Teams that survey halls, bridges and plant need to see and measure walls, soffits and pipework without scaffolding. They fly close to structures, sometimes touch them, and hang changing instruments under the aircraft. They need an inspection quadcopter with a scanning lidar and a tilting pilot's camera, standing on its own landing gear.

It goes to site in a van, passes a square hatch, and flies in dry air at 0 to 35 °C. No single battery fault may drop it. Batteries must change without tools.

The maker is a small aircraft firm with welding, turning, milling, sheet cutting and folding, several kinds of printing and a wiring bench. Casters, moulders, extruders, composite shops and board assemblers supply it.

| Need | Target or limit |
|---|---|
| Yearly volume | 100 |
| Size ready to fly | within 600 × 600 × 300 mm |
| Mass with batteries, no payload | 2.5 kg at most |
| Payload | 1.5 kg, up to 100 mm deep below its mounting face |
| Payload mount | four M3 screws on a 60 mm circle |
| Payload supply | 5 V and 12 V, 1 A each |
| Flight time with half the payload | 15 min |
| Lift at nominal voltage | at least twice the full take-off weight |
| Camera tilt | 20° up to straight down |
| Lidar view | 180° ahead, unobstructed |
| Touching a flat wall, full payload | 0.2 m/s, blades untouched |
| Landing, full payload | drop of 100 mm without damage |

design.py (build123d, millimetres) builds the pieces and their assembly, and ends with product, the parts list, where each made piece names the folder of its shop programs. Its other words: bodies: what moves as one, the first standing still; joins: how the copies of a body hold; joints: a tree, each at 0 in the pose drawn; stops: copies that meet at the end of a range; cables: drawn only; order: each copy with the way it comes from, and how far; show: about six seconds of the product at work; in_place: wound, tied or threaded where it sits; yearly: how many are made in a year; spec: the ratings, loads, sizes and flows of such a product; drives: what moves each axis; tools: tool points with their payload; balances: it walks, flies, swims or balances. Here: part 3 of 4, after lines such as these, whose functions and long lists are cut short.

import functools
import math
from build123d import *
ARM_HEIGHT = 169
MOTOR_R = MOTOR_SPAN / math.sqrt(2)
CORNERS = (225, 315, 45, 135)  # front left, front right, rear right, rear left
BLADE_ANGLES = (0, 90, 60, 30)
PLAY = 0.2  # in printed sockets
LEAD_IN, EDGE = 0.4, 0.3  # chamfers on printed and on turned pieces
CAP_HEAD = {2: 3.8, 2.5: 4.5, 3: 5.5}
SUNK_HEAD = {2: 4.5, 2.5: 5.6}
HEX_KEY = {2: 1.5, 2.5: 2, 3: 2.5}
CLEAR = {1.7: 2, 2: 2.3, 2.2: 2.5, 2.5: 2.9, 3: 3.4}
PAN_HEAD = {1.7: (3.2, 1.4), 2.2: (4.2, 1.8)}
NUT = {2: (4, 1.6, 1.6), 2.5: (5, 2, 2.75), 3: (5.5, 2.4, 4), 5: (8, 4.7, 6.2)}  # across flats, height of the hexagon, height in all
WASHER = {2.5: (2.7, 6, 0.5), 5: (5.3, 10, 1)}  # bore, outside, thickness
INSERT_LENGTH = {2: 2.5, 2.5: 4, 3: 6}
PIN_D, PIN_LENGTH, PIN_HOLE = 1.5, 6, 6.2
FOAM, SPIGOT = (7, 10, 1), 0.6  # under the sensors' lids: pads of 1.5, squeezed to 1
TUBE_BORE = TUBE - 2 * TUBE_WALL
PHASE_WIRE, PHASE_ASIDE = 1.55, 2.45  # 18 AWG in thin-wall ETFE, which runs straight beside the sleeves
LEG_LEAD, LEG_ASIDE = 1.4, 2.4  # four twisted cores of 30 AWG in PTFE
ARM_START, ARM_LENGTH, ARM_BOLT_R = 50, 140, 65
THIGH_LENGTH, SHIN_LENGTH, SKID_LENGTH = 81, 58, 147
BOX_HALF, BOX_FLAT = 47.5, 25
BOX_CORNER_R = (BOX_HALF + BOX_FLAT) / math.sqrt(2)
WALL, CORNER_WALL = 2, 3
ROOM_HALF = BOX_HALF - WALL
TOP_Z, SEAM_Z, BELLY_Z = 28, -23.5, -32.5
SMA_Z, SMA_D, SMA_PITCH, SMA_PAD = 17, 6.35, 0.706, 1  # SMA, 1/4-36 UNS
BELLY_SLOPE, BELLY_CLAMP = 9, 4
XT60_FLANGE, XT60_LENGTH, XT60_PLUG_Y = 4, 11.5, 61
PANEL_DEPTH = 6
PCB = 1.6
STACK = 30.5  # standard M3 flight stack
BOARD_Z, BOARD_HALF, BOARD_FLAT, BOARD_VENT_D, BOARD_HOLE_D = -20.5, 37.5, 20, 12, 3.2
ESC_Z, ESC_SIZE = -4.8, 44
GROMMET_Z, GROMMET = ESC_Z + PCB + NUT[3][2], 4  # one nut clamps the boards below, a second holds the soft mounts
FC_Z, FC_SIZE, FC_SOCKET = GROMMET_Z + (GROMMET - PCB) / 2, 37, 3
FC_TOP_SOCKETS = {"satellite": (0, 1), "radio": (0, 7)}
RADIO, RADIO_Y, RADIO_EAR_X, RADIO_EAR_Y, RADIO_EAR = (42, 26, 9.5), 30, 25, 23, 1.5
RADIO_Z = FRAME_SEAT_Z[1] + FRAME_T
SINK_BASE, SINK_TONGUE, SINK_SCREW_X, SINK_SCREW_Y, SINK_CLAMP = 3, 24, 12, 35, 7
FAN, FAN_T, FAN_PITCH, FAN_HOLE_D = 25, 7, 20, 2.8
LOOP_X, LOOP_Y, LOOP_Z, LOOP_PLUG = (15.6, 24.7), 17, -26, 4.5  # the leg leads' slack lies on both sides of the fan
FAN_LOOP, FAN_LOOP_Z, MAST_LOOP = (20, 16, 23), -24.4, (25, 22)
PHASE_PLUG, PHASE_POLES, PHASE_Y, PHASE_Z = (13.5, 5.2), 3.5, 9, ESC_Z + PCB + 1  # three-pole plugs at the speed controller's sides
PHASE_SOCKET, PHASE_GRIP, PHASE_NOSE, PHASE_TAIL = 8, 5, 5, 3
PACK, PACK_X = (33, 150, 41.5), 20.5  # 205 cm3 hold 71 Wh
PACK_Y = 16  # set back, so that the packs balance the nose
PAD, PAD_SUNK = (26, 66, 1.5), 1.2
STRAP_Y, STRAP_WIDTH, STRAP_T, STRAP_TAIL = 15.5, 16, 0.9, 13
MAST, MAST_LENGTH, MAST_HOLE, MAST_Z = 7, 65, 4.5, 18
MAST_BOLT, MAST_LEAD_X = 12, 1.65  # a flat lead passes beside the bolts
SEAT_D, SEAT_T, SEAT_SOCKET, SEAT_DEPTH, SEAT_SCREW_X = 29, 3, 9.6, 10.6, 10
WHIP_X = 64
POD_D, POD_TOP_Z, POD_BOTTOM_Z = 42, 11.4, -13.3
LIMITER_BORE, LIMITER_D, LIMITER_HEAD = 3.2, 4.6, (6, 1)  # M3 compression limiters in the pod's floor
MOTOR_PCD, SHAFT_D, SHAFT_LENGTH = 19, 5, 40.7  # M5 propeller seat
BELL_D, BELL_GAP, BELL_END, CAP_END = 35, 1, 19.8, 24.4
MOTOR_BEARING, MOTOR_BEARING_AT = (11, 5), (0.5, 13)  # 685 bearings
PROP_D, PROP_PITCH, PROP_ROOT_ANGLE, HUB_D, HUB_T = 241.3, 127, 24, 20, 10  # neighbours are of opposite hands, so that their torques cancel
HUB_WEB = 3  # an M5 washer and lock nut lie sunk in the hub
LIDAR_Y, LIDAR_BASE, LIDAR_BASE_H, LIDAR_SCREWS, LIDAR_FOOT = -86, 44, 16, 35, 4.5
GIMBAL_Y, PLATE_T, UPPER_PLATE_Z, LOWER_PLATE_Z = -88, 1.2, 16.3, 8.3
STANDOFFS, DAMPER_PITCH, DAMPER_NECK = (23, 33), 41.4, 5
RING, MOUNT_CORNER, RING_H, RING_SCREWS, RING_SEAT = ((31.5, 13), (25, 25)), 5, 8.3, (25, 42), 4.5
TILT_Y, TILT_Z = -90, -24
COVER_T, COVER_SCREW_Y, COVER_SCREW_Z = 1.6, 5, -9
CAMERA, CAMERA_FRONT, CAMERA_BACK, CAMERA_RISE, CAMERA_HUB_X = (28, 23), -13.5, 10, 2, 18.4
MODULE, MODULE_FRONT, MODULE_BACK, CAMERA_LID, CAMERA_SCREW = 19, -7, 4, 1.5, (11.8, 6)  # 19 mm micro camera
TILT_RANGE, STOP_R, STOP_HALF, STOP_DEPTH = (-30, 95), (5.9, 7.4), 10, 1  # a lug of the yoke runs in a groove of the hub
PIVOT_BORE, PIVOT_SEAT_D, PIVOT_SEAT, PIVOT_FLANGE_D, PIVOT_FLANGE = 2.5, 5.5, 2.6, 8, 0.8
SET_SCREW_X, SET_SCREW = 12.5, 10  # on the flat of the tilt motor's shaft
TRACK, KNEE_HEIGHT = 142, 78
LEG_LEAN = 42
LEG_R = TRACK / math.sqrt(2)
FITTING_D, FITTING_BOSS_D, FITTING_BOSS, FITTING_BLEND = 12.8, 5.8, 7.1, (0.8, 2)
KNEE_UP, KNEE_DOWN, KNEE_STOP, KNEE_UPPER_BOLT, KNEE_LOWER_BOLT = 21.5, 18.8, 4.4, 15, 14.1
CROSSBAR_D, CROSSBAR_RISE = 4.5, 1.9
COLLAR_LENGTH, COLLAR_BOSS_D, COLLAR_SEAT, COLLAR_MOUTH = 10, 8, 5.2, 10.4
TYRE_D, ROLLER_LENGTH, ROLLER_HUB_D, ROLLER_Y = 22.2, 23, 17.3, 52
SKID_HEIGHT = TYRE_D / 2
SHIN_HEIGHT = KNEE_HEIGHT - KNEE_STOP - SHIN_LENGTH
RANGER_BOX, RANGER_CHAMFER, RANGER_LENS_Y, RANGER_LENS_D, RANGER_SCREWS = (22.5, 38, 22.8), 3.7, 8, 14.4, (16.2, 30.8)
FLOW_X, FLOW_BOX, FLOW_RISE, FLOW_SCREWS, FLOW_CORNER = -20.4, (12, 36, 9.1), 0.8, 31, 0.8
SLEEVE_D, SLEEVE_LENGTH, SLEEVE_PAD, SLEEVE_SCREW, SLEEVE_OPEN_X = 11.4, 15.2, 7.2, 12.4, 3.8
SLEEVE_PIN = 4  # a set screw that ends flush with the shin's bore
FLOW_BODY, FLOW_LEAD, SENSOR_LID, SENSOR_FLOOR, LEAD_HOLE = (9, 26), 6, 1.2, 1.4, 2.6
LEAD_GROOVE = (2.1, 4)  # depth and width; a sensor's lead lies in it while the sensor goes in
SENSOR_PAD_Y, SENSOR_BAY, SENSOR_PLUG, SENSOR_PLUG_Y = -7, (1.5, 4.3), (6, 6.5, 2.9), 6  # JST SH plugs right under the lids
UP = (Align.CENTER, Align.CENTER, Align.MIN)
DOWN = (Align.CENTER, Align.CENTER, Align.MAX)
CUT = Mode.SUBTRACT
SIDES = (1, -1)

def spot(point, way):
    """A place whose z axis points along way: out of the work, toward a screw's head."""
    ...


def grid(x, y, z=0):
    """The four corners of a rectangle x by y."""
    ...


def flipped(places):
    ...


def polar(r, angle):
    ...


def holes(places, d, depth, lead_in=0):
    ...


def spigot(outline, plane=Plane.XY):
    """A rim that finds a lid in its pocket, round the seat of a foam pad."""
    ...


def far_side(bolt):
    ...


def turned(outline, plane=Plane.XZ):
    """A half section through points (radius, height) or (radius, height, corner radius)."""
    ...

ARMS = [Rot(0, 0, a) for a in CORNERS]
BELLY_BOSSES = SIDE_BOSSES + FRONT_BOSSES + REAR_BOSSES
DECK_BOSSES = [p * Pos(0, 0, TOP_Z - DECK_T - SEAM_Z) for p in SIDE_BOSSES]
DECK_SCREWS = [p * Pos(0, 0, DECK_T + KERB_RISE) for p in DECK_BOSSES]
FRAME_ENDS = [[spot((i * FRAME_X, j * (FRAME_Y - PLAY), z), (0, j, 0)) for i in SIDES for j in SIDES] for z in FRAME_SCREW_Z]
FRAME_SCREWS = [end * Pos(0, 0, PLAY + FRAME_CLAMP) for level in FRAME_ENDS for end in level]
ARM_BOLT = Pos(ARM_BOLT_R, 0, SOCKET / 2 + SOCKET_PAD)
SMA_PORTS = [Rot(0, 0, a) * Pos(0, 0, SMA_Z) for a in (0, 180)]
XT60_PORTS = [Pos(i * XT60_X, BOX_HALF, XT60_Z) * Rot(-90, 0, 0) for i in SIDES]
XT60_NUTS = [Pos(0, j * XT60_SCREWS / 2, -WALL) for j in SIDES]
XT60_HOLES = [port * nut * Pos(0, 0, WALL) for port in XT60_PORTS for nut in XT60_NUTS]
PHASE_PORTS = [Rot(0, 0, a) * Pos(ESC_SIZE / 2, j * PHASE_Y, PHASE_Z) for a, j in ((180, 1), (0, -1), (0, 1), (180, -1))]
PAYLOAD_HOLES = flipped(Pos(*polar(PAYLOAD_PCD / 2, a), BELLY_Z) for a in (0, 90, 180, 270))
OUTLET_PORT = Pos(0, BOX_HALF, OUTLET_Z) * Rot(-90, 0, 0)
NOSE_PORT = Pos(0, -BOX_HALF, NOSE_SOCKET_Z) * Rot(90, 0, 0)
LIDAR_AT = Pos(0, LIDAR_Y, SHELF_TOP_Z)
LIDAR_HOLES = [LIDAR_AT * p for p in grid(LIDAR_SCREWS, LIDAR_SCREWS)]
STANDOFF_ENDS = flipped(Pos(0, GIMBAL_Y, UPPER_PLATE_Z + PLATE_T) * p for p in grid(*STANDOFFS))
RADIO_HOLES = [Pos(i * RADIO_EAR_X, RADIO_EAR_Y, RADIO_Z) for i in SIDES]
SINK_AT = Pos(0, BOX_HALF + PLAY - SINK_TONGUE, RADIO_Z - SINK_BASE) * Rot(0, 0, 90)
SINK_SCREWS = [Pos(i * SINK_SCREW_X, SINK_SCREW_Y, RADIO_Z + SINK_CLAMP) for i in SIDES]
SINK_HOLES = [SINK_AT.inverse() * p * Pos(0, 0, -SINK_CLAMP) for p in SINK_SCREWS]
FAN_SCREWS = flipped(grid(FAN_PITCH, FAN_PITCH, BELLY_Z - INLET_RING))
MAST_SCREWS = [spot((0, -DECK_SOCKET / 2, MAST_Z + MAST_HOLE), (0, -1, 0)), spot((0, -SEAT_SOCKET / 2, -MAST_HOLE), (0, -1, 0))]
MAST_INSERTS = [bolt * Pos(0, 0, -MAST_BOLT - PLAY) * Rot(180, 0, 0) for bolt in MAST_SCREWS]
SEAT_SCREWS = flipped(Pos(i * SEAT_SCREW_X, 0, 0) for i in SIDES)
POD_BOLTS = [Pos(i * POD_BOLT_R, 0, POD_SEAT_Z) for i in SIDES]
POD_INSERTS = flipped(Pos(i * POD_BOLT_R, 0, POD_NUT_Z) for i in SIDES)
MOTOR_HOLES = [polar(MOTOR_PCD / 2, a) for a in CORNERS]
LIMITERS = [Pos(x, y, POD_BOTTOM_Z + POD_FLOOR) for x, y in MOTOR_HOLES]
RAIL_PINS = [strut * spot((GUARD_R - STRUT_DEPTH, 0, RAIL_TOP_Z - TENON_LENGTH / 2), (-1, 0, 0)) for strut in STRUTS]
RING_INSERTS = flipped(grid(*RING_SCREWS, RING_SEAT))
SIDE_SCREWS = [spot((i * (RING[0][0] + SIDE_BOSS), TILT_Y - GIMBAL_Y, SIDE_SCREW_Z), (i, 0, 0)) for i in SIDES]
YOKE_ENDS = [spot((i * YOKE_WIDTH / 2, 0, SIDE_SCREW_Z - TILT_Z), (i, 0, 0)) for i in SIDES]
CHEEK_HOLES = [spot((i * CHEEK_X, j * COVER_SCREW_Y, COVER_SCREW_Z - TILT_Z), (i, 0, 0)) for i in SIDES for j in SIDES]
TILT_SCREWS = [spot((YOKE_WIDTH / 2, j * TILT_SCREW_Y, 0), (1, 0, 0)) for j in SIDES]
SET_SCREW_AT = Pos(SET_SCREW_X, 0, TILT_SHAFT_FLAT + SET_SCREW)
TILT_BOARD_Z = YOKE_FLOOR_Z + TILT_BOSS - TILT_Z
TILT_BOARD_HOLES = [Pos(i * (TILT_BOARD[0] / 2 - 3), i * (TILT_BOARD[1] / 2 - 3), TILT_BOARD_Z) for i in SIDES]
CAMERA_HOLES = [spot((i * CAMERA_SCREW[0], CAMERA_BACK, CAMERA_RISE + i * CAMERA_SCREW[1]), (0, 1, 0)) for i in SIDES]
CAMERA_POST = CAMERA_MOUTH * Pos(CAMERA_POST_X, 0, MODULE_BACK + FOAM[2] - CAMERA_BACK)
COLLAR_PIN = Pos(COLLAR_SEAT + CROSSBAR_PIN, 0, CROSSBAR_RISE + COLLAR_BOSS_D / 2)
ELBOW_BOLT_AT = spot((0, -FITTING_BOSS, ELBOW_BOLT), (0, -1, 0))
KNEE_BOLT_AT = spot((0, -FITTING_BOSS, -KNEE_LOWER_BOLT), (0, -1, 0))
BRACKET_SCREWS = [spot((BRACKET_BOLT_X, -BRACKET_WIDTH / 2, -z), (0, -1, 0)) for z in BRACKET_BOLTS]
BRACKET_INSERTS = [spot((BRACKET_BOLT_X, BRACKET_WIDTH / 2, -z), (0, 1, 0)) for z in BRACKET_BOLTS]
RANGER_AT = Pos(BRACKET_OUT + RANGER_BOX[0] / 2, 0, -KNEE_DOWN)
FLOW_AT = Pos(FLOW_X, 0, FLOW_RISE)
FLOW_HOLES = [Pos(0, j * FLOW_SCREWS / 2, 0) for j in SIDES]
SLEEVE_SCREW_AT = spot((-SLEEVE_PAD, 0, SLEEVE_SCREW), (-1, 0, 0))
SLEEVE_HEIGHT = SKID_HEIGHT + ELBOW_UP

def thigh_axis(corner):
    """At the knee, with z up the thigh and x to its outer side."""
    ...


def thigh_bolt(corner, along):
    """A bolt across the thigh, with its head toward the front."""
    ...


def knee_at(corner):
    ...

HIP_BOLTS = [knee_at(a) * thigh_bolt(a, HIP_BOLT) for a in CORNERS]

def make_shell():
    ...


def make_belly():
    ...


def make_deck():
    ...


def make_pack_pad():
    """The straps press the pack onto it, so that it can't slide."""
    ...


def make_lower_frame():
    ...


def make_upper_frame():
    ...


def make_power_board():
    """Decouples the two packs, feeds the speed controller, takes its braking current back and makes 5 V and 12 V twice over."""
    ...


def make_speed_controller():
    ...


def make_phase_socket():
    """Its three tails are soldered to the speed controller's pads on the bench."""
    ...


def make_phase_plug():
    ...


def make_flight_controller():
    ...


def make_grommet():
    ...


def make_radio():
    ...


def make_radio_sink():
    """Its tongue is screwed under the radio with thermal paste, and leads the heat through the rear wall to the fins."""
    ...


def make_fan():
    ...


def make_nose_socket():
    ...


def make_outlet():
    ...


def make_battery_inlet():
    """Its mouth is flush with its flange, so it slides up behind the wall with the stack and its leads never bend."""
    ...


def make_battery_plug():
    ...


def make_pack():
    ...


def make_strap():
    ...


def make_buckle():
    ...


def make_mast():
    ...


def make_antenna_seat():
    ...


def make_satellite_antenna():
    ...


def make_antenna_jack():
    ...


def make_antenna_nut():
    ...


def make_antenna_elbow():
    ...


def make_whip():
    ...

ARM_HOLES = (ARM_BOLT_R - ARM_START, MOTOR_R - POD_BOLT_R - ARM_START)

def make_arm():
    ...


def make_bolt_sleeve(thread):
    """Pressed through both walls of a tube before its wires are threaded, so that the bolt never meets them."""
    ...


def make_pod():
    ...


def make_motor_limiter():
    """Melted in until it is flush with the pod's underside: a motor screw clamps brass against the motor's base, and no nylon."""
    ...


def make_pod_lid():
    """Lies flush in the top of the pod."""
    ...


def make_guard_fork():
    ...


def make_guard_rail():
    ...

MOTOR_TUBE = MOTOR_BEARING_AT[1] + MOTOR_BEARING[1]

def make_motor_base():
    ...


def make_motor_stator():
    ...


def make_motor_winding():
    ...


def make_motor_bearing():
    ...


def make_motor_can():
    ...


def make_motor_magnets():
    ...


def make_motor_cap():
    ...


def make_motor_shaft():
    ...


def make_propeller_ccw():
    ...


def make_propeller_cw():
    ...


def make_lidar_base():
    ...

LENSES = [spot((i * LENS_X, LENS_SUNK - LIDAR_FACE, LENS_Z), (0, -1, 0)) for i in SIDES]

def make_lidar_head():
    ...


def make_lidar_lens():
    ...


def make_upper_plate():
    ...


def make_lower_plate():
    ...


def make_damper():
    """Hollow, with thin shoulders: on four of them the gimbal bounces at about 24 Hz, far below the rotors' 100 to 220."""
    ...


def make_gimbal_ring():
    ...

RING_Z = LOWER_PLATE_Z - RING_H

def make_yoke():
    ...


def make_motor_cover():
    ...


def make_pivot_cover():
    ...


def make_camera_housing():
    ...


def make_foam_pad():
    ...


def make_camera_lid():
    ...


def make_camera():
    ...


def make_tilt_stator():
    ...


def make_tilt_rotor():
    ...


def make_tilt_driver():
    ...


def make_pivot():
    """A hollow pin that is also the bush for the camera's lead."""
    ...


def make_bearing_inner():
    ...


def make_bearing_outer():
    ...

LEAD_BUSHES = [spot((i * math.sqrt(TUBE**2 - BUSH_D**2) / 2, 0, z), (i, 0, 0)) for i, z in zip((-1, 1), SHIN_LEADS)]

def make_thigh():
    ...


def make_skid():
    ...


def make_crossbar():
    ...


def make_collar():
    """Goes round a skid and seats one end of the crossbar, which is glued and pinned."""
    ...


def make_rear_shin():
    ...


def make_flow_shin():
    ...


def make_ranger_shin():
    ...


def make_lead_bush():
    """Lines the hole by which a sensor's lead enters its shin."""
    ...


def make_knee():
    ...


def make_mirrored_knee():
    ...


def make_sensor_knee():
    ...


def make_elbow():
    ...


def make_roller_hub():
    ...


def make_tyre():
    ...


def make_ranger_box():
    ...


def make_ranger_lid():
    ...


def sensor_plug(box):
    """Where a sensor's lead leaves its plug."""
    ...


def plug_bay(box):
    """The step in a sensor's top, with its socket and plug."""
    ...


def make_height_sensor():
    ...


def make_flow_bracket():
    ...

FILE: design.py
def make_flow_lid():
    with BuildSketch() as pocket:
        Rectangle(*FLOW_BODY)
    with BuildPart() as lid:
        with BuildSketch():
            RectangleRounded(*FLOW_BOX[:2], FLOW_CORNER)
        extrude(amount=SENSOR_LID)
        chamfer(lid.edges().group_by(Axis.Z)[-1], EDGE)
        spigot(pocket.sketch)
        with Locations((FLOW_BODY[0] / 2, 0, 0)):  # tongue that shuts the lead's groove
            Box(LEAD_GROOVE[0], LEAD_GROOVE[1] - 2 * PLAY, SENSOR_LID, align=(Align.MIN, Align.CENTER, Align.MAX))
        holes([p * Pos(0, 0, SENSOR_LID) for p in FLOW_HOLES], CLEAR[1.7], SENSOR_LID)
    return lid.part


def make_flow_sensor():
    with BuildPart() as sensor:
        with Locations((0, 0, SENSOR_FLOOR)):
            Box(*FLOW_BODY, FLOW_BOX[2] - SENSOR_FLOOR - FOAM[2], align=UP)
            Box(6, 18, SENSOR_FLOOR + 0.3, align=DOWN)
        holes(flipped([Pos(0, -4, -0.3)]), 4, 0.8)
        plug_bay(FLOW_BOX)
    return sensor.part


# ---------------------------------------------------------------- fasteners
def hex_socket(z, across, depth):
    with BuildSketch(Plane.XY.offset(z)) as key:
        RegularPolygon(across / 2, 6, major_radius=False)
    extrude(key.sketch, amount=-depth, mode=CUT)


def make_cap_screw(d, length):
    with BuildPart() as screw:
        Cylinder(CAP_HEAD[d] / 2, d, align=UP)
        Cylinder(d / 2, length, align=DOWN)
        hex_socket(d, HEX_KEY[d], 0.55 * d)
    return screw.part


def make_sunk_screw(d, length):
    with BuildPart() as screw:
        Cone(d / 2, SUNK_HEAD[d] / 2, (SUNK_HEAD[d] - d) / 2, align=DOWN)
        Cylinder(d / 2, length, align=DOWN)
        hex_socket(0, HEX_KEY[d] - 0.3, 0.45 * d)
    return screw.part


def make_set_screw(length):
    with BuildPart() as screw:
        Cylinder(1, length, align=DOWN)
        hex_socket(0, 0.9, 1.5)
    return screw.part


def make_tapping_screw(d, length):
    head, high = PAN_HEAD[d]
    with BuildPart() as screw:
        revolve(turned([(0, -length), (0.1 * d, -length), (d / 2, 0.8 * d - length), (d / 2, 0), (head / 2, 0), (head / 2, high, 0.55 * high), (0, high)]))
        with Locations(*[Pos(0, 0, high) * Rot(0, 0, a) for a in (0, 90)]):
            Box(head / 2, 0.4, high / 2, align=DOWN, mode=CUT)
    return screw.part


def make_nut(d):
    across, high, whole = NUT[d]
    with BuildPart() as nut:
        with BuildSketch():
            RegularPolygon(across / 2, 6, major_radius=False)
        extrude(amount=high)
        Cylinder(0.47 * across, whole, align=UP)
        Cylinder(d / 2, whole, align=UP, mode=CUT)
    return nut.part


def make_washer(d):
    bore, outside, thick = WASHER[d]
    with BuildPart() as washer:
        Cylinder(outside / 2, thick, align=UP)
        Cylinder(bore / 2, thick, align=UP, mode=CUT)
    return washer.part


def make_insert(d):
    with BuildPart() as insert:
        Cylinder((d + 1) / 2, INSERT_LENGTH[d], align=DOWN)
        holes([Pos()], d, INSERT_LENGTH[d])
    return insert.part


def make_spring_pin(length):
    with BuildPart() as pin:
        Cylinder(PIN_D / 2, length, align=DOWN)
        holes([Pos()], PIN_D - 0.6, length)
    return pin.part


# ---------------------------------------------------------------- where everything stands
BODY = Pos(0, 0, ARM_HEIGHT)
PODS = [BODY * arm * Pos(MOTOR_R, 0, 0) for arm in ARMS]
MOTORS = [pod * Pos(0, 0, POD_BOTTOM_Z) for pod in PODS]
PROPELLERS = [motor * Pos(0, 0, -CAP_END - HUB_T / 2) * Rot(0, 0, blade - a) for motor, blade, a in zip(MOTORS, BLADE_ANGLES, CORNERS)]
HUB_SEATS = flipped(p * Pos(0, 0, HUB_T / 2 - HUB_WEB) for p in PROPELLERS)
BAYS = [BODY * Rot(0, 0, a) * Pos(PACK_X, 0, TOP_Z) for a in (0, 180)]
STRAPS = [bay * Pos(0, j * STRAP_Y, 0) for bay in BAYS for j in SIDES]
SEAT = BODY * Pos(0, 0, MAST_Z + MAST_LENGTH)
LIDAR = BODY * LIDAR_AT
GIMBAL = BODY * Pos(0, GIMBAL_Y, 0)
MOUNT = GIMBAL * Pos(0, 0, RING_Z)
TILT = BODY * Pos(0, TILT_Y, TILT_Z)
TILT_BEARING = TILT * spot((-CAMERA_HUB_X, 0, 0), (1, 0, 0))
KNEES = [BODY * knee_at(a) for a in CORNERS]
KNEE_FITTINGS = [KNEES[0], KNEES[1], KNEES[2] * Rot(0, 0, 180), KNEES[3]]
SHINS = [Pos(*polar(LEG_R, a), SHIN_HEIGHT) for a in CORNERS]
ELBOWS = [Pos(*polar(LEG_R, a), SKID_HEIGHT) * Rot(0, 0, 0 if a > 180 else 180) for a in CORNERS]
ROLLERS = [Pos(i * TRACK / 2, j * ROLLER_Y, SKID_HEIGHT) * Rot(90, 0, 0) for i in (-1, 1) for j in (-1, 1)]
RANGER = KNEES[1] * RANGER_AT
SLEEVE = Pos(*polar(LEG_R, CORNERS[0]), SLEEVE_HEIGHT)
FLOW = SLEEVE * FLOW_AT
KNEE_BOLTS = [fitting * bolt for fitting, a in zip(KNEE_FITTINGS, (*CORNERS[:2], CORNERS[0], CORNERS[3]))
              for bolt in (thigh_bolt(a, KNEE_UPPER_BOLT), KNEE_BOLT_AT)]
LEG_BOLTS = {"hip": [BODY * p for p in HIP_BOLTS], "knee": KNEE_BOLTS, "elbow": [p * ELBOW_BOLT_AT for p in ELBOWS]}
SLEEVED_BOLTS = LEG_BOLTS["hip"] + KNEE_BOLTS[0::2] + KNEE_BOLTS[1:4:2]  # both ends of the thighs, and the tops of the front shins
COLLARS = [Rot(0, 0, a) * Pos(-TRACK / 2, 0, SKID_HEIGHT) for a in (0, 180)]

if __name__ == "__main__":
    arm, pod, pod_lid, fork, rail = make_arm(), make_pod(), make_pod_lid(), make_guard_fork(), make_guard_rail()
    motor_base, stator, winding, motor_bearing = make_motor_base(), make_motor_stator(), make_motor_winding(), make_motor_bearing()
    can, magnets, cap, shaft = make_motor_can(), make_motor_magnets(), make_motor_cap(), make_motor_shaft()
    ccw, cw, limiter = make_propeller_ccw(), make_propeller_cw(), make_motor_limiter()
    pack, strap, buckle, inlet, plug = make_pack(), make_strap(), make_buckle(), make_battery_inlet(), make_battery_plug()
    jack, jack_nut, whip_elbow, whip = make_antenna_jack(), make_antenna_nut(), make_antenna_elbow(), make_whip()
    grommet, foam, damper, lens, pad = make_grommet(), make_foam_pad(), make_damper(), make_lidar_lens(), make_pack_pad()
    thigh, plain_knee, rear_shin, elbow = make_thigh(), make_knee(), make_rear_shin(), make_elbow()
    skid, hub, tyre, pin, bush = make_skid(), make_roller_hub(), make_tyre(), make_spring_pin(PIN_LENGTH), make_lead_bush()
    cap_screw, sunk_screw, tapping_screw = (functools.cache(f) for f in (make_cap_screw, make_sunk_screw, make_tapping_screw))
    nut, washer, insert, bolt_sleeve = (functools.cache(f) for f in (make_nut, make_washer, make_insert, make_bolt_sleeve))
    phase_socket, phase_plug, collar, collar_pin = make_phase_socket(), make_phase_plug(), make_collar(), make_spring_pin(COLLAR_BOSS_D)
    assembly = Compound(children=[
        BODY * make_shell(),  # Shell-1
        BODY * make_belly(),  # Belly-1
        BODY * make_deck(),  # Deck-1
        BODY * make_lower_frame(),  # Lower frame-1
        BODY * make_upper_frame(),  # Upper frame-1
        *[BODY * p * insert(2.5) for p in flipped(BELLY_BOSSES) + DECK_BOSSES],  # Shell insert
        *[BODY * p * insert(2.5) for p in FRAME_ENDS[0] + FRAME_ENDS[1]],  # Frame insert
        *[BODY * p * cap_screw(2.5, 6) for p in FRAME_SCREWS],  # Frame screw
        *[BODY * p * Pos(0, 0, BELLY_CLAMP) * cap_screw(2.5, 8) for p in flipped(BELLY_BOSSES)],  # Belly screw
        *[BODY * p * insert(3) for p in PAYLOAD_HOLES],  # Payload insert
        *[BODY * p * sunk_screw(2.5, 10) for p in DECK_SCREWS],  # Deck screw
        *[p * Pos(0, 0, -PAD_SUNK) * pad for p in BAYS],  # Pack pad
        BODY * Pos(0, 0, BOARD_Z) * make_power_board(),  # Power board-1
        BODY * Pos(0, 0, ESC_Z) * make_speed_controller(),  # Speed controller-1
        *[BODY * p * phase_socket for p in PHASE_PORTS],  # Phase socket
        *[BODY * p * phase_plug for p in PHASE_PORTS],  # Phase plug
        BODY * Pos(0, 0, FC_Z) * make_flight_controller(),  # Flight controller-1
        *[BODY * p * grommet for p in grid(STACK, STACK, GROMMET_Z)],  # Grommet
        *[BODY * p * cap_screw(3, 30) for p in flipped(grid(STACK, STACK, BOARD_Z))],  # Stack screw
        *[BODY * p * nut(3) for z in (ESC_Z + PCB, GROMMET_Z + GROMMET) for p in grid(STACK, STACK, z)],  # Stack nut
        BODY * Pos(0, RADIO_Y, RADIO_Z) * make_radio(),  # Radio-1
        *[BODY * p * Pos(0, 0, RADIO_EAR) * tapping_screw(2.2, 6.5) for p in RADIO_HOLES],  # Radio screw
        BODY * SINK_AT * make_radio_sink(),  # Radio sink-1
        *[BODY * p * cap_screw(2, 10) for p in SINK_SCREWS],  # Sink screw
        BODY * Pos(0, 0, BELLY_Z + WALL) * make_fan(),  # Fan-1
        *[BODY * p * sunk_screw(2, 12) for p in FAN_SCREWS],  # Fan screw
        *[BODY * p * nut(2) for p in grid(FAN_PITCH, FAN_PITCH, BELLY_Z + WALL + FAN_T)],  # Fan nut
        BODY * NOSE_PORT * make_nose_socket(),  # Nose socket-1
        BODY * OUTLET_PORT * make_outlet(),  # Outlet-1
        *[BODY * p * inlet for p in XT60_PORTS],  # Battery inlet
        *[BODY * p * cap_screw(2.5, 6) for p in XT60_HOLES],  # Inlet screw
        *[BODY * p * plug for p in XT60_PORTS],  # Battery plug
        *[Pos(0, PACK_Y, 0) * p * pack for p in BAYS],  # Pack
        *[p * strap for p in STRAPS],  # Strap
        *[p * buckle for p in STRAPS],  # Buckle
        BODY * Pos(0, 0, MAST_Z) * make_mast(),  # Mast-1
        SEAT * make_antenna_seat(),  # Antenna seat-1
        SEAT * Pos(0, 0, SEAT_T) * make_satellite_antenna(),  # Satellite antenna-1
        *[p * q * sunk_screw(2, MAST_BOLT) for p, q in zip((BODY, SEAT), MAST_SCREWS)],  # Mast screw
        *[p * q * insert(2) for p, q in zip((BODY, SEAT), MAST_INSERTS)],  # Mast insert
        *[SEAT * p * sunk_screw(2, 6) for p in SEAT_SCREWS],  # Seat screw
        *[BODY * p * jack for p in SMA_PORTS],  # Antenna jack
        *[BODY * p * jack_nut for p in SMA_PORTS],  # Antenna nut
        *[BODY * p * whip_elbow for p in SMA_PORTS],  # Antenna elbow
        *[BODY * p * Pos(WHIP_X, 0, 0) * whip for p in SMA_PORTS],  # Whip
        *[BODY * p * Pos(ARM_START, 0, 0) * arm for p in ARMS],  # Arm
        *[BODY * p * Pos(ARM_START + x, 0, 0) * bolt_sleeve(2.5) for p in ARMS for x in ARM_HOLES],  # Arm sleeve
        *[BODY * p * ARM_BOLT * sunk_screw(2.5, 20) for p in ARMS],  # Arm bolt
        *[BODY * p * Rot(180, 0, 0) * ARM_BOLT * nut(2.5) for p in ARMS],  # Arm nut
        *[p * pod for p in PODS],  # Pod
        *[p * pod_lid for p in PODS],  # Pod lid
        *[p * q * insert(2.5) for p in PODS for q in POD_INSERTS],  # Pod insert
        *[p * q * washer(2.5) for p in PODS for q in POD_BOLTS],  # Pod washer
        *[p * q * Pos(0, 0, WASHER[2.5][2]) * cap_screw(2.5, 20) for p in PODS for q in POD_BOLTS],  # Pod bolt
        *[p * fork for p in PODS],  # Guard fork
        *[p * rail for p in PODS],  # Guard rail
        *[p * q * pin for p in PODS for q in RAIL_PINS],  # Rail pin
        *[p * motor_base for p in MOTORS],  # Motor base
        *[p * stator for p in MOTORS],  # Motor stator
        *[p * winding for p in MOTORS],  # Motor winding
        *[p * Pos(0, 0, -z) * motor_bearing for p in MOTORS for z in MOTOR_BEARING_AT],  # Motor bearing
        *[p * can for p in MOTORS],  # Motor can
        *[p * magnets for p in MOTORS],  # Motor magnets
        *[p * cap for p in MOTORS],  # Motor cap
        *[p * shaft for p in MOTORS],  # Motor shaft
        *[p * q * limiter for p in PODS for q in LIMITERS],  # Motor limiter
        *[p * q * Pos(0, 0, LIMITER_HEAD[1]) * cap_screw(3, 8) for p in PODS for q in LIMITERS],  # Motor screw
        *[p * ccw for p in PROPELLERS[0::2]],  # Propeller CCW
        *[p * cw for p in PROPELLERS[1::2]],  # Propeller CW
        *[p * washer(5) for p in HUB_SEATS],  # Propeller washer
        *[p * Pos(0, 0, WASHER[5][2]) * nut(5) for p in HUB_SEATS],  # Propeller nut
        LIDAR * make_lidar_base(),  # Lidar base-1
        LIDAR * make_lidar_head(),  # Lidar head-1
        *[LIDAR * p * lens for p in LENSES],  # Lidar lens
        *[BODY * p * insert(2) for p in LIDAR_HOLES],  # Lidar insert
        *[BODY * p * Pos(0, 0, LIDAR_FOOT) * cap_screw(2, 8) for p in LIDAR_HOLES],  # Lidar screw
        GIMBAL * Pos(0, 0, UPPER_PLATE_Z) * make_upper_plate(),  # Upper plate-1
        *[BODY * p * Pos(0, 0, PLATE_T) * tapping_screw(2.2, 6.5) for p in STANDOFF_ENDS],  # Plate screw
        *[GIMBAL * p * damper for p in grid(DAMPER_PITCH, DAMPER_PITCH, LOWER_PLATE_Z)],  # Damper
        GIMBAL * Pos(0, 0, LOWER_PLATE_Z) * make_lower_plate(),  # Lower plate-1
        MOUNT * make_gimbal_ring(),  # Gimbal ring-1
        *[MOUNT * p * insert(2) for p in RING_INSERTS],  # Ring insert
        *[MOUNT * p * cap_screw(2, 5) for p in grid(*RING_SCREWS, RING_H + PLATE_T)],  # Ring screw
        *[MOUNT * p * cap_screw(2, 10) for p in SIDE_SCREWS],  # Yoke screw
        TILT * make_yoke(),  # Yoke-1
        *[TILT * p * insert(2) for p in YOKE_ENDS + CHEEK_HOLES],  # Yoke insert
        TILT * make_motor_cover(),  # Motor cover-1
        TILT * make_pivot_cover(),  # Pivot cover-1
        *[TILT * p * Pos(0, 0, COVER_T) * sunk_screw(2, 4) for p in CHEEK_HOLES],  # Cover screw
        TILT * make_tilt_stator(),  # Tilt stator-1
        TILT * make_tilt_rotor(),  # Tilt rotor-1
        *[TILT * p * sunk_screw(2, 4) for p in TILT_SCREWS],  # Tilt screw
        TILT * Pos(0, 0, TILT_BOARD_Z) * make_tilt_driver(),  # Tilt driver-1
        *[TILT * p * Pos(0, 0, 1) * tapping_screw(1.7, 5) for p in TILT_BOARD_HOLES],  # Driver screw
        TILT_BEARING * Pos(0, 0, -PIVOT_SEAT - PIVOT_FLANGE) * make_pivot(),  # Pivot-1
        TILT_BEARING * make_bearing_inner(),  # Bearing inner-1
        TILT_BEARING * make_bearing_outer(),  # Bearing outer-1
        TILT * make_camera_housing(),  # Camera housing-1
        TILT * SET_SCREW_AT * insert(2),  # Camera insert-1
        TILT * SET_SCREW_AT * make_set_screw(SET_SCREW),  # Set screw-1
        TILT * Pos(0, MODULE_FRONT, CAMERA_RISE) * Rot(90, 0, 0) * make_camera(),  # Camera-1
        TILT * make_camera_lid(),  # Camera lid-1
        *[TILT * p * Pos(0, 0, CAMERA_LID) * tapping_screw(1.7, 5) for p in CAMERA_HOLES],  # Camera screw
        *[p * thigh_axis(a) * Pos(0, 0, KNEE_STOP) * thigh for p, a in zip(KNEES, CORNERS)],  # Thigh
        *[p * plain_knee for p in KNEE_FITTINGS[0::2]],  # Knee
        KNEE_FITTINGS[1] * make_sensor_knee(),  # Sensor knee-1
        KNEE_FITTINGS[3] * make_mirrored_knee(),  # Mirrored knee-1
        SHINS[0] * make_flow_shin(),  # Flow shin-1
        SHINS[1] * make_ranger_shin(),  # Ranger shin-1
        *[p * rear_shin for p in SHINS[2:]],  # Rear shin
        *[p * q * bush for p, q in zip(SHINS, LEAD_BUSHES)],  # Lead bush
        *[p * elbow for p in ELBOWS],  # Elbow
        *[p * sunk_screw(2, 14) for bolts in LEG_BOLTS.values() for p in bolts],  # Leg bolt
        *[far_side(p) * insert(2) for bolts in LEG_BOLTS.values() for p in bolts],  # Leg insert
        *[p * Pos(0, 0, -FITTING_BOSS) * bolt_sleeve(2) for p in SLEEVED_BOLTS],  # Leg sleeve
        *[Pos(i * TRACK / 2, SKID_LENGTH / 2, SKID_HEIGHT) * Rot(90, 0, 0) * skid for i in (-1, 1)],  # Skid
        *[p * collar for p in COLLARS],  # Collar
        COLLARS[0] * Pos(COLLAR_SEAT, 0, CROSSBAR_RISE) * make_crossbar(),  # Crossbar-1
        *[p * COLLAR_PIN * collar_pin for p in COLLARS],  # Crossbar pin
        *[p * hub for p in ROLLERS],  # Roller hub
        *[p * tyre for p in ROLLERS],  # Tyre
        RANGER * make_ranger_box(),  # Ranger box-1
        RANGER * make_height_sensor(),  # Height sensor-1
        RANGER * Pos(0, 0, RANGER_BOX[2]) * make_ranger_lid(),  # Ranger lid-1
        *[RANGER * p * tapping_screw(1.7, 5) for p in grid(*RANGER_SCREWS, RANGER_BOX[2] + SENSOR_LID)],  # Ranger screw
        *[KNEES[1] * p * cap_screw(2, 10) for p in BRACKET_SCREWS],  # Bracket screw
        *[KNEES[1] * p * insert(2) for p in BRACKET_INSERTS],  # Bracket insert
        SLEEVE * make_flow_bracket(),  # Flow bracket-1
        FLOW * make_flow_sensor(),  # Flow sensor-1
        FLOW * Pos(0, 0, FLOW_BOX[2]) * make_flow_lid(),  # Flow lid-1
        *[FLOW * p * Pos(0, 0, FLOW_BOX[2] + SENSOR_LID) * tapping_screw(1.7, 5) for p in FLOW_HOLES],  # Flow screw
        SLEEVE * SLEEVE_SCREW_AT * insert(2),  # Sleeve insert-1
        SLEEVE * spot((-TUBE_BORE / 2 - SLEEVE_PIN, 0, SLEEVE_SCREW), (-1, 0, 0)) * make_set_screw(SLEEVE_PIN),  # Sleeve screw-1
        *[p * foam for p in (TILT * CAMERA_POST, RANGER * Pos(0, SENSOR_PAD_Y, RANGER_BOX[2]), FLOW * Pos(0, SENSOR_PAD_Y, FLOW_BOX[2]))],  # Foam pad
    ])


# ---------------------------------------------------------------- product
def nth(name, *numbers):
    return [f"{name}-{k}" for k in numbers]


def first(name, count, start=1):
    return nth(name, *range(start, start + count))


def share(name, each, k):
    """The copies that belong to the k-th of several like groups."""
    return first(name, each, (k - 1) * each + 1)


def xyz(v):
    return [round(c, 4) for c in v]


def way(place):
    return xyz(place.z_axis.direction)


def made(name, material, finish, **more):
    return {name: {"folder": name.lower().replace(" ", "_"), "material": material, "finish": finish, **more}}


def unit(name, finish, material, grams, **more):
    return {"bought": name, "finish": finish, "material": material, "grams": grams, **more}


def thread(place, d, pitch, length, male=False):
    return {"male": male, "d": d, "pitch": pitch, "from": xyz(place.position), "to": xyz((place * Pos(0, 0, -length)).position)}


def put(copies, side=(0, 0, 1), travel=30):
    return {"put": copies if isinstance(copies, list) else [copies], "from": list(side), "travel": travel}


def each(copies, places, travel=25):
    return [put(copy, way(place), travel) for copy, place in zip(copies, places)]


def lead(d, finish, corners, place=BODY, moving=0):
    """A cable along a polyline whose corners are rounded to over three diameters. Its first points may ride on the camera."""
    points = [(place * Pos(*corner)).position for corner in corners]
    ways = [(b - a).normalized() for a, b in zip(points, points[1:])]
    stations = [(points[0], ways[0])]
    for point, before, after in zip(points[1:], ways, ways[1:]):
        setback = 3.25 * d * math.tan(math.radians(before.get_angle(after)) / 2)
        stations += [(point - before * setback, before), (point + after * setback, after)]
    stations.append((points[-1], ways[-1]))
    return {"d": d, "finish": finish, "through": [["camera" if k < moving else "frame", xyz(p), xyz(v)] for k, (p, v) in enumerate(stations)]}


def phase_wire(corner, pole, turn, across, high, at_motor):
    """From its plug along the box's walls into the arm, straight past the two sleeves, and down to the motor."""
    i, j = (math.copysign(1, c) for c in polar(1, corner))
    entry, x, y = BOX_CORNER_R - CORNER_WALL - 5.5, PHASE_END + turn, PHASE_Y + pole * PHASE_POLES
    in_arm = [(Rot(0, 0, corner) * Pos(r, i * j * aside, z)).position
              for r, aside, z in ((entry, across, high), (MOTOR_R + at_motor, across, high), (MOTOR_R + at_motor, across / 2, POD_BOTTOM_Z))]
    return lead(PHASE_WIRE, "black plastic", [(i * PHASE_END, j * y, PHASE_Z), (i * x, j * y, PHASE_Z), (i * x, j * (entry * math.sqrt(2) - x), high), *in_arm])

def leg_lead(corner, sensor, in_box, shin, socket):
    """From a sensor's plug up the shin and the thigh, beside the bolts' sleeves, and in a loop past the fan to the underside of the power board.
    in_box: (x, y, z) in the sensor's box; shin: (x, z) from the knee."""
    knee, side = knee_at(corner), math.copysign(1, socket[0])
    thigh = knee * thigh_axis(corner)
    top = (LOOP_Z - (thigh * Pos(-LEG_ASIDE, 0, 0)).position.Z) / math.cos(math.radians(LEG_LEAN))
    places = ([BODY.inverse() * sensor * Pos(*p) for p in in_box] + [knee * Pos(x, 0, z) for x, z in shin]
              + [thigh * Pos(-LEG_ASIDE, 0, z) for z in (KNEE_UPPER_BOLT - 3, top)])
    loop = [(side * LOOP_X[0], -LOOP_X[0], LOOP_Z), (side * LOOP_X[0], LOOP_Y, LOOP_Z), (socket[0], LOOP_Y, LOOP_Z), (socket[0], 0, UNDER_BOARD)]
    return lead(LEG_LEAD, "black rubber", [*[p.position for p in places], *loop, (socket[0], socket[1] + LOOP_PLUG, UNDER_BOARD)])


def fan_lead():
    """From its socket to and fro behind the fan."""
    (x, near, far), leaves = FAN_LOOP, FAN_PITCH / 2 - 2
    return lead(1, "red rubber", [(x, LOOP_PLUG, UNDER_BOARD), (x, 2 * LOOP_PLUG, UNDER_BOARD), (x, far, FAN_LOOP_Z), (-x, far, FAN_LOOP_Z),
                                  (-x, near, FAN_LOOP_Z), (leaves, near, FAN_LOOP_Z), (leaves, FAN / 2, FAN_LOOP_Z)])


def satellite_lead():
    """From the flight controller once round the front half of the upper frame, and up the mast."""
    (x, y), (wide, ahead), z = FC_TOP_SOCKETS["satellite"], MAST_LOOP, RADIO_Z + 0.8
    return lead(1, "black rubber", [(x, y, FC_TOP), (x, y, z), (-wide, y, z), (-wide, -ahead, z), (wide, -ahead, z), (wide, 0, z),
                                    (MAST_LEAD_X, 0, z), (MAST_LEAD_X, 0, MAST_Z + MAST_LENGTH + SEAT_T)])


ROTORS = ("front left rotor", "front right rotor", "rear right rotor", "rear left rotor")
SPINS = (1, -1, 1, -1)
PROPELLER_COPIES = ("Propeller CCW-1", "Propeller CW-1", "Propeller CCW-2", "Propeller CW-2")
KNEE_COPIES = ("Knee-1", "Sensor knee-1", "Knee-2", "Mirrored knee-1")
SHIN_COPIES = ("Flow shin-1", "Ranger shin-1", "Rear shin-1", "Rear shin-2")
SKID_ELBOWS = ((1, 4), (2, 3))
BELL = ("Motor can", "Motor magnets", "Motor cap", "Motor shaft")
GREY, BLACK, CARBON, STEEL, DARK = "#a4a6a8 plastic", "black plastic", "#161616 anodised", "stainless steel", "blackened steel"
MOTOR = "brushless outrunner motor 2812, wound for 650 rpm/V, 6S, 30 A peak, with 18 AWG thin-wall ETFE leads"
TILT_MOTOR = "brushless gimbal motor 0804, 11 mm across, with angle sensor and flatted 4 mm hub, 12 V 1 W"
SCANNER = "scanning lidar with stepper motor, 5 V 1.5 W"
CONTROLLER = "flight controller 30.5 mm with soft mounts, 5 V 1.5 W"
PACK_NAME = "lithium polymer battery pack 6S 3300 mAh 21.6 V 30 C, 150 x 41.5 x 33, with XT60 and balance leads"
JACK, WHIP, STRAP = "SMA bulkhead jack with nut", "whip antenna 2.4 GHz with SMA elbow", "hook-and-loop battery strap 16 mm with buckle"
BOARD_TOP, FC_PORT, FC_EDGE = BOARD_Z + PCB, FC_Z + PCB + FC_SOCKET / 2, FC_SIZE / 2
PHASE_END, FLOW_ENTRY = ESC_SIZE / 2 + PHASE_SOCKET + PHASE_GRIP, SLEEVE_HEIGHT + FLOW_LEAD
UNDER_BOARD, FC_TOP = BOARD_Z - 2.2, FC_Z + PCB + FC_SOCKET
FLOW_PLUG_Z, RANGER_PLUG_Z = (sensor_plug(box).position.Z for box in (FLOW_BOX, RANGER_BOX))
NOSE_IN, RADIO_FRONT = PANEL_DEPTH - BOX_HALF, RADIO_Y - RADIO[1] / 2
ABOVE, BELOW, FRONT, REAR, RIGHT, LEFT = (0, 0, 1), (0, 0, -1), (0, -1, 0), (0, 1, 0), (1, 0, 0), (-1, 0, 0)


def arm_steps(k):
    out = (*polar(1, CORNERS[k - 1]), 0)
    inward = (-out[0], -out[1], 0)
    motor = [f"{name}-{k}" for name in ("Motor base", "Motor stator", "Motor winding", *BELL)] + share("Motor bearing", 2, k)
    return [
        {"group": f"guard {k}", "steps": [{"put": [f"Guard fork-{k}"]}, put(f"Guard rail-{k}", BELOW, 15),
                                          *each(share("Rail pin", 2, k), [PODS[k - 1] * p for p in RAIL_PINS], 12)]},
        {"group": f"tube {k}", "steps": [{"put": [f"Arm-{k}"]}, put(share("Arm sleeve", 2, k), ABOVE, 12)]},
        {"group": f"arm {k}", "steps": [
            {"put": [f"Pod-{k}"]}, put(share("Pod insert", 2, k), BELOW, 12), put(share("Motor limiter", 4, k), ABOVE, 30), put(motor, BELOW, 15),
            put(share("Motor screw", 4, k), ABOVE, 35), put(f"@tube {k}", inward, 30), put(f"@guard {k}", out, 20), put(f"Pod lid-{k}", ABOVE, 10),
            put(share("Pod washer", 2, k), ABOVE, 10), put(share("Pod bolt", 2, k), ABOVE, 25)]},
        put(f"@arm {k}", out, 40), put(f"Arm bolt-{k}", ABOVE, 45), put(f"Arm nut-{k}", BELOW, 25)]


def leg_steps(k):
    """From the foot upward. A sensor's lead is drawn in with a wire while the top of its shin or knee is open, and each further piece is
    slid over it."""
    down = way(thigh_axis(CORNERS[k - 1]) * Rot(180, 0, 0))
    upper, lower = 2 * k + 3, 2 * k + 4
    bolts = LEG_BOLTS["knee"][2 * k - 2:2 * k]
    shin = SHIN_COPIES[k - 1]
    flow = [{"group": "flow bracket", "steps": [{"put": ["Flow bracket-1"]}, put("Sleeve insert-1", LEFT, 25)]},
            put("@flow bracket", BELOW, 30), put("Sleeve screw-1", LEFT, 25), put("Flow sensor-1", ABOVE, 15),
            {"group": "flow lid", "steps": [{"put": ["Flow lid-1"]}, put("Foam pad-3", BELOW, 10)]}, put("@flow lid", ABOVE, 10),
            put(first("Flow screw", 2), ABOVE, 10)]
    ranger = [put(first("Bracket insert", 2), REAR, 10), put("Ranger box-1", RIGHT, 12), put(first("Bracket screw", 2), FRONT, 30),
              put("Height sensor-1", ABOVE, 30), {"group": "ranger lid", "steps": [{"put": ["Ranger lid-1"]}, put("Foam pad-2", BELOW, 10)]},
              put("@ranger lid", ABOVE, 10), put(first("Ranger screw", 4), ABOVE, 10)]
    lined = [{"group": f"thigh {k}", "steps": [{"put": [f"Thigh-{k}"]}, put(nth("Leg sleeve", k, k + 4), way(bolts[0]), 12)]}]
    if k <= len(LEAD_BUSHES):
        lined += [{"group": f"shin {k}", "steps": [{"put": [shin]}, put(f"Lead bush-{k}", way(LEAD_BUSHES[k - 1]), 10),
                                                   put(f"Leg sleeve-{k + 8}", FRONT, 12), *(flow if k == 1 else [])]}]
        shin = f"@shin {k}"
    steps = [{"put": [KNEE_COPIES[k - 1]]}, *each(nth("Leg insert", upper, lower), map(far_side, bolts), 10),
             put(shin, BELOW, 20), put(f"Leg bolt-{lower}", way(bolts[1]), 20), *(ranger if k == 2 else []),
             put(f"@thigh {k}", [-c for c in down], 25), put(f"Leg bolt-{upper}", way(bolts[0]), 20)]
    hip = LEG_BOLTS["hip"][k - 1]
    return [*lined, {"group": f"leg {k}", "steps": steps}, put(f"@leg {k}", down, 25), put(f"Leg bolt-{k}", way(hip), 20)]


def skid_steps(k):
    rollers, elbows = share("Roller hub", 2, k), SKID_ELBOWS[k - 1]
    steps = [{"put": [f"Skid-{k}"]}, put(f"Collar-{k}", FRONT, 85)]
    for j, hub, tyre, end in zip(elbows, rollers, share("Tyre", 2, k), (FRONT, REAR)):
        steps += [{"group": f"roller {j}", "steps": [{"put": [hub]}, put(tyre, end, 30)]}, put(f"@roller {j}", end, 40),
                  {"group": f"elbow {j}", "steps": [{"put": [f"Elbow-{j}"]}, put(f"Leg insert-{12 + j}", [-c for c in end], 10)]},
                  put(f"@elbow {j}", end, 20)]
    side = (LEFT, RIGHT)[k - 1]
    return [{"group": f"skid {k}", "steps": steps}, put(f"@skid {k}", side, 15), put(f"Crossbar pin-{k}", ABOVE, 15)]


product = {
    "name": "Inspection quadcopter with lidar and tilting camera",
    "yearly": 100,
    "balances": True,
    "pieces": {
        **{k: v for name in ("Shell", "Belly", "Deck", "Lower frame", "Upper frame", "Antenna seat", "Pod", "Pod lid", "Knee",
                             "Sensor knee", "Mirrored knee", "Elbow", "Ranger box", "Ranger lid", "Flow bracket", "Flow lid")
           for k, v in made(name, "PA12", GREY).items()},
        **{k: v for name in ("Mast", "Gimbal ring", "Yoke", "Motor cover", "Pivot cover", "Camera housing", "Camera lid", "Collar")
           for k, v in made(name, "PA12", BLACK).items()},
        **made("Guard fork", "PBT-GF30", GREY),
        **made("Guard rail", "PBT-GF30", GREY),
        **{k: v for name in ("Arm", "Thigh", "Flow shin", "Ranger shin", "Rear shin", "Skid") for k, v in made(name, "aluminium 6061-T6", CARBON).items()},
        **made("Crossbar", "aluminium 6061-T6", "#3c3c3c anodised"),
        **made("Upper plate", "aluminium 5052-H32", CARBON),
        **made("Lower plate", "aluminium 5052-H32", CARBON),
        **made("Radio sink", "aluminium 6063-T6", CARBON, threads=[thread(p, 2, 0.4, SINK_BASE) for p in SINK_HOLES]),
        **made("Pivot", "acetal (POM)", BLACK),
        **made("Roller hub", "aluminium 6061-T6", "#b3221f anodised"),
        **made("Tyre", "rubber EPDM", "black rubber"),
        **made("Pack pad", "rubber EPDM", "black rubber"),
        **made("Power board", "FR4", "green plastic"),
        "Motor base": unit(MOTOR, "black paint", "aluminium", 4.5, threads=[thread(Pos(x, y), 3, 0.5, 3.5) for x, y in MOTOR_HOLES]),
        "Motor stator": unit(MOTOR, "steel", "electrical steel", 25),
        "Motor winding": unit(MOTOR, "copper", "copper", 13),
        "Motor bearing": unit(MOTOR, "steel", "steel", 1.8),
        "Motor can": unit(MOTOR, "black paint", "steel", 15),
        "Motor magnets": unit(MOTOR, "nickel", "neodymium", 12),
        "Motor cap": unit(MOTOR, "#8c1c1c paint", "aluminium", 4),
        "Motor shaft": unit(MOTOR, DARK, "steel", 6.5, threads=[thread(Pos(0, 0, -CAP_END - 2), SHAFT_D, 0.8, SHAFT_LENGTH - CAP_END - 2, True)]),
        "Motor limiter": unit("headed, knurled compression limiter for M3, 4.6 x 5", "brass", "brass", 0.46),
        "Propeller CCW": unit("balanced propeller 9.5 x 5, three blades, counter-clockwise", "#6e7072 plastic", "PC", 13),
        "Propeller CW": unit("balanced propeller 9.5 x 5, three blades, clockwise", "#6e7072 plastic", "PC", 13),
        "Speed controller": unit("four-channel speed controller 6S 55 A with active braking and current limit, 30.5 mm", "#1d2a44 plastic", "FR4", 18),
        "Phase socket": unit("keyed three-pole bullet socket, pitch 3.5, 30 A", "#d9b21a plastic", "PA6", 1.3),
        "Phase plug": unit("keyed three-pole bullet plug with snap-in contacts, pitch 3.5, 30 A", "#d9b21a plastic", "PA6", 1.3),
        "Flight controller": unit(CONTROLLER, "#23262b plastic", "FR4", 10),
        "Grommet": unit(CONTROLLER, "#c8473f rubber", "silicone", 0.1),
        "Radio": unit("radio air unit for control and video, 12 V 4 W", "aluminium", "aluminium", 32),
        "Fan": unit("fan 25 x 25 x 7, 5 V 0.5 W", BLACK, "PBT", 5),
        "Nose socket": unit("three-bay keyed panel socket", "#2a2a2a plastic", "PA6", 2),
        "Outlet": unit("two-bay keyed panel socket, 5 V and 12 V 1 A", BLACK, "PA6", 1),
        "Battery inlet": unit("XT60 flush panel plug with two M2.5 nuts, 60 A", "#d9b21a plastic", "PA6", 4.5,
                              threads=[thread(p, 2.5, 0.45, XT60_FLANGE) for p in XT60_NUTS]),
        "Battery plug": unit("XT60 cable socket, 60 A", "#d9b21a plastic", "PA6", 4),
        "Pack": unit(PACK_NAME, "#dcdedc plastic", "lithium polymer", 440),
        "Strap": unit(STRAP, "black fabric", "fabric", 2.5, flexible=True),
        "Buckle": unit(STRAP, "#b3302a paint", "steel", 1),
        "Satellite antenna": unit("satellite receiver with antenna and compass, 5 V 0.5 W", BLACK, "ABS", 45,
                                  threads=[thread(p, 2, 0.4, 4.5) for p in SEAT_SCREWS]),
        "Antenna jack": unit(JACK, "gold", "brass", 3, threads=[thread(spot((ROOM_HALF + 10.5, 0, 0), RIGHT), SMA_D, SMA_PITCH, 10, True)]),
        "Antenna nut": unit("SMA nut 1/4-36", "gold", "brass", 0.4, threads=[thread(spot((BOX_HALF + SMA_PAD, 0, 0), LEFT), SMA_D, SMA_PITCH, 1.8)]),
        "Antenna elbow": unit(WHIP, "gold", "brass", 4.5, threads=[thread(spot((WHIP_X - 12.8, 0, 0), LEFT), SMA_D, SMA_PITCH, 4.8)]),
        "Whip": unit(WHIP, BLACK, "ABS", 2.5),
        "Lidar base": unit(SCANNER, BLACK, "ABS", 34),
        "Lidar head": unit(SCANNER, BLACK, "ABS", 24),
        "Lidar lens": unit(SCANNER, "#2c2f36 plastic", "glass", 0.3),
        "Damper": unit("hollow silicone gimbal damper 8 x 13, 40 Shore A, 0.3 N/mm", "#c8473f rubber", "silicone", 0.3),
        "Tilt stator": unit(TILT_MOTOR, "aluminium", "aluminium", 2.5, threads=[thread(p * Pos(0, 0, -COVER_T), 2, 0.4, 3.2) for p in TILT_SCREWS]),
        "Tilt rotor": unit(TILT_MOTOR, DARK, "steel", 2),
        "Tilt driver": unit("one-axis gimbal driver board, 12 V 1 A", "green plastic", "FR4", 2),
        "Camera": unit("micro camera 19 mm with M12 lens, 12 V 0.8 W", "#15171b plastic", "ABS", 8),
        "Height sensor": unit("laser height sensor with JST SH socket, 5 V 0.4 W", BLACK, "ABS", 9),
        "Flow sensor": unit("optical flow sensor with JST SH socket, 5 V 0.3 W", BLACK, "FR4", 2),
        "Lead bush": unit("silicone sleeve 4.2 x 3 x 1.5", "black rubber", "silicone", 0.02),
        "Arm sleeve": unit("PTFE sleeve 3.3 x 2.7 x 9.5", "white plastic", "PTFE", 0.05),
        "Leg sleeve": unit("PTFE sleeve 2.7 x 2.2 x 8.6", "white plastic", "PTFE", 0.04),
        "Foam pad": unit("self-adhesive foam pad 7 x 10 x 1.5", "black rubber", "EPDM foam", 0.02),
        "Bearing inner": {"bought": "BEARING 684"},
        "Bearing outer": {"bought": "BEARING 684"},
        "Rail pin": unit("spring pin ISO 8752 1.5 x 6", DARK, "spring steel", 0.05),
        "Crossbar pin": unit("spring pin ISO 8752 1.5 x 8", DARK, "spring steel", 0.07),
        **{name: {"bought": size} for size, names in {
            "INSERT M2.5x4": ("Shell insert", "Frame insert", "Pod insert"), "INSERT M3x6": ("Payload insert",),
            "INSERT M2x2.5": ("Lidar insert", "Ring insert", "Yoke insert", "Leg insert", "Bracket insert", "Mast insert", "Camera insert",
                              "Sleeve insert")}.items() for name in names},
        **{name: {"bought": size, "finish": finish} for (size, finish), names in {
            ("ISO4762 M2x5", DARK): ("Ring screw",), ("ISO4762 M2x8", DARK): ("Lidar screw",),
            ("ISO4762 M2x10", DARK): ("Yoke screw", "Bracket screw", "Sink screw"), ("ISO7089 M2.5", DARK): ("Pod washer",),
            ("ISO4762 M2.5x6", DARK): ("Frame screw", "Inlet screw"), ("ISO4762 M2.5x8", DARK): ("Belly screw",), ("ISO4762 M2.5x20", DARK): ("Pod bolt",),
            ("ISO4762 M3x8", STEEL): ("Motor screw",), ("ISO4762 M3x30", STEEL): ("Stack screw",),
            ("ISO10642 M2x4", DARK): ("Cover screw", "Tilt screw"), ("ISO4026 M2x4", DARK): ("Sleeve screw",),
            ("ISO10642 M2x12", STEEL): ("Mast screw", "Fan screw"),
            ("ISO10642 M2x6", STEEL): ("Seat screw",), ("ISO10642 M2x14", STEEL): ("Leg bolt",),
            ("ISO10642 M2.5x10", STEEL): ("Deck screw",), ("ISO10642 M2.5x20", STEEL): ("Arm bolt",),
            ("ISO4026 M2x10", DARK): ("Set screw",), ("TAPPING 1.7x5", STEEL): ("Driver screw", "Camera screw", "Ranger screw", "Flow screw"),
            ("TAPPING 2.2x6.5", DARK): ("Radio screw", "Plate screw"),
            ("ISO4032 M2", STEEL): ("Fan nut",), ("ISO10511 M2.5", STEEL): ("Arm nut",), ("ISO10511 M3", STEEL): ("Stack nut",),
            ("ISO7089 M5", DARK): ("Propeller washer",), ("ISO7040 M5", DARK): ("Propeller nut",)}.items() for name in names},
    },
    "bodies": {
        "frame": ["Shell-1"],
        **{rotor: [f"{name}-{k}" for name in (*BELL, "Propeller washer", "Propeller nut")] + [PROPELLER_COPIES[k - 1]] for k, rotor in enumerate(ROTORS, 1)},
        "camera": ["Camera housing-1", "Camera-1", "Camera lid-1", *first("Camera screw", 2), "Foam pad-1", "Camera insert-1", "Set screw-1",
                   "Tilt rotor-1", "Bearing outer-1"],
        "scanner": ["Lidar head-1", *first("Lidar lens", 2)],
    },
    # Machine screws without a lock nut are set with threadlocker.
    "joins": [
        # The inserts and limiters are knurled and melted in, not pressed cold
        *[[copy, "Shell-1", "press"] for copy in first("Shell insert", 12) + first("Lidar insert", 4)],
        *[[copy, "Lower frame-1" if k < 4 else "Upper frame-1", "press"] for k, copy in enumerate(first("Frame insert", 8))],
        *[[copy, f"Pod-{k}", "press"] for k in range(1, 5) for copy in share("Pod insert", 2, k) + share("Motor limiter", 4, k)],
        ["Mast insert-1", "Deck-1", "press"], ["Mast insert-2", "Antenna seat-1", "press"], ["Camera insert-1", "Camera housing-1", "press"],
        *[[copy, "Belly-1", "press"] for copy in first("Payload insert", 4)], ["Sleeve insert-1", "Flow bracket-1", "press"],
        *[[copy, "Gimbal ring-1", "press"] for copy in first("Ring insert", 4)],
        *[[copy, "Yoke-1", "press"] for copy in first("Yoke insert", 6)],
        *[[copy, "Sensor knee-1", "press"] for copy in first("Bracket insert", 2)],
        *[[copy, host, "press"] for copy, host in zip(first("Leg insert", 16), ["Belly-1"] * 4 + [c for c in KNEE_COPIES for _ in SIDES] + first("Elbow", 4))],
        *[[copy, f"Arm-{k}", "press"] for k in range(1, 5) for copy in share("Arm sleeve", 2, k)],
        *[[copy, tube, "press"] for copy, tube in zip(first("Leg sleeve", 10), 2 * first("Thigh", 4) + list(SHIN_COPIES[:2]))],
        # Spring pins and bushes are sold 0.2 to 0.3 over their holes, and drawn as they sit
        *[[copy, f"Guard {half}-{k}", "press"] for k in range(1, 5) for copy in share("Rail pin", 2, k) for half in ("rail", "fork")],
        *[[f"Crossbar pin-{k}", host, "press"] for k in (1, 2) for host in (f"Collar-{k}", "Crossbar-1")],
        *[[f"Lead bush-{k}", shin, "press"] for k, shin in enumerate(SHIN_COPIES[:2], 1)],
        # Epoxy fills the play round both ends of each arm, and sets in a jig that holds the four shafts parallel; the cross bolts only pin it.
        *[[f"Arm-{k}", host, "glue"] for k in range(1, 5) for host in ("Shell-1", f"Pod-{k}")],
        *[[f"Elbow-{j}", f"Skid-{k}", "glue"] for k, elbows in enumerate(SKID_ELBOWS, 1) for j in elbows],
        *[[hub, f"Skid-{k}", "glue"] for k in (1, 2) for hub in share("Roller hub", 2, k)],
        *[[f"Collar-{k}", host, "glue"] for k in (1, 2) for host in (f"Skid-{k}", "Crossbar-1")],
        ["Flow bracket-1", "Flow shin-1", "glue"],
        *[[pad, "Deck-1", "glue"] for pad in first("Pack pad", 2)],
        ["Nose socket-1", "Shell-1", "glue"], ["Outlet-1", "Shell-1", "glue"],
        *[[copy, "Speed controller-1", "solder"] for copy in first("Phase socket", 4)],
        # The plugs hold by their sprung contacts and are pulled by hand
        *[[f"Phase plug-{k}", f"Phase socket-{k}", "press"] for k in range(1, 5)],
        *[[f"Battery plug-{k}", f"Battery inlet-{k}", "press"] for k in (1, 2)],
        # The straps are drawn through their buckles and close by hook and loop
        *[[strap, f"Pack-{k}", "tie"] for k in (1, 2) for strap in share("Strap", 2, k)],
        *[[strap, "Deck-1", "tie"] for strap in first("Strap", 4)],
        ["Bearing outer-1", "Camera housing-1", "glue"],  # retaining compound
        *[[pad, f"{lid} lid-1", "glue"] for pad, lid in zip(first("Foam pad", 3), ("Camera", "Ranger", "Flow"))],
    ],
    "joints": [
        *[{"name": rotor, "type": "hinge", "on": "frame", "moves": rotor, "at": xyz((motor * Pos(0, 0, -MOTOR_TUBE / 2)).position), "axis": [0, 0, 1]}
          for rotor, motor in zip(ROTORS, MOTORS)],
        {"name": "camera tilt", "type": "hinge", "on": "frame", "moves": "camera", "at": xyz(TILT.position), "axis": [1, 0, 0],
         "range": list(TILT_RANGE)},  # the controller keeps 5 degrees off each stop
        {"name": "lidar scan", "type": "hinge", "on": "frame", "moves": "scanner", "at": xyz((LIDAR * Pos(0, 0, LIDAR_BASE_H - 4)).position),
         "axis": [0, 0, 1], "range": [-90, 90]},
    ],
    "stops": [{"joint": "camera tilt", "at": end, "between": ["Camera housing-1", "Yoke-1"]} for end in TILT_RANGE],
    # A rotor lifts 9.1 N at 7850 rpm and 0.14 N m (a quarter of 3.7 kg). Full throttle is 26 N at 13200 rpm, 0.39 N m and 27 A on full
    # packs, and 20 N at 21.6 V. The motor gives 0.0147 N m an ampere, and the speed controller limits it to 30 A.
    # Bell and propeller are balanced together to 0.2 g mm, and the flight controller's notch filters follow the rotors' speeds.
    "drives": [
        *[{"joint": rotor, "by": [f"Motor stator-{k}", f"Motor magnets-{k}"], "rated": 0.2, "peak": 0.44, "speed": 13200 * 6, "brake": False}
          for k, rotor in enumerate(ROTORS, 1)],
        {"joint": "camera tilt", "by": ["Tilt stator-1", "Tilt rotor-1"], "rated": 0.0015, "peak": 0.003, "speed": 180, "brake": False},
        {"joint": "lidar scan", "by": ["Lidar base-1", "Lidar head-1"], "rated": 0.005, "peak": 0.01, "speed": 900, "brake": False},
    ],
    # The payload's four feet screw into the blind M3 inserts round the air inlet, which stays open between them
    "tools": [{"on": "Belly-1", "at": [0, 0, ARM_HEIGHT + BELLY_Z], "payload_kg": 1.5}],
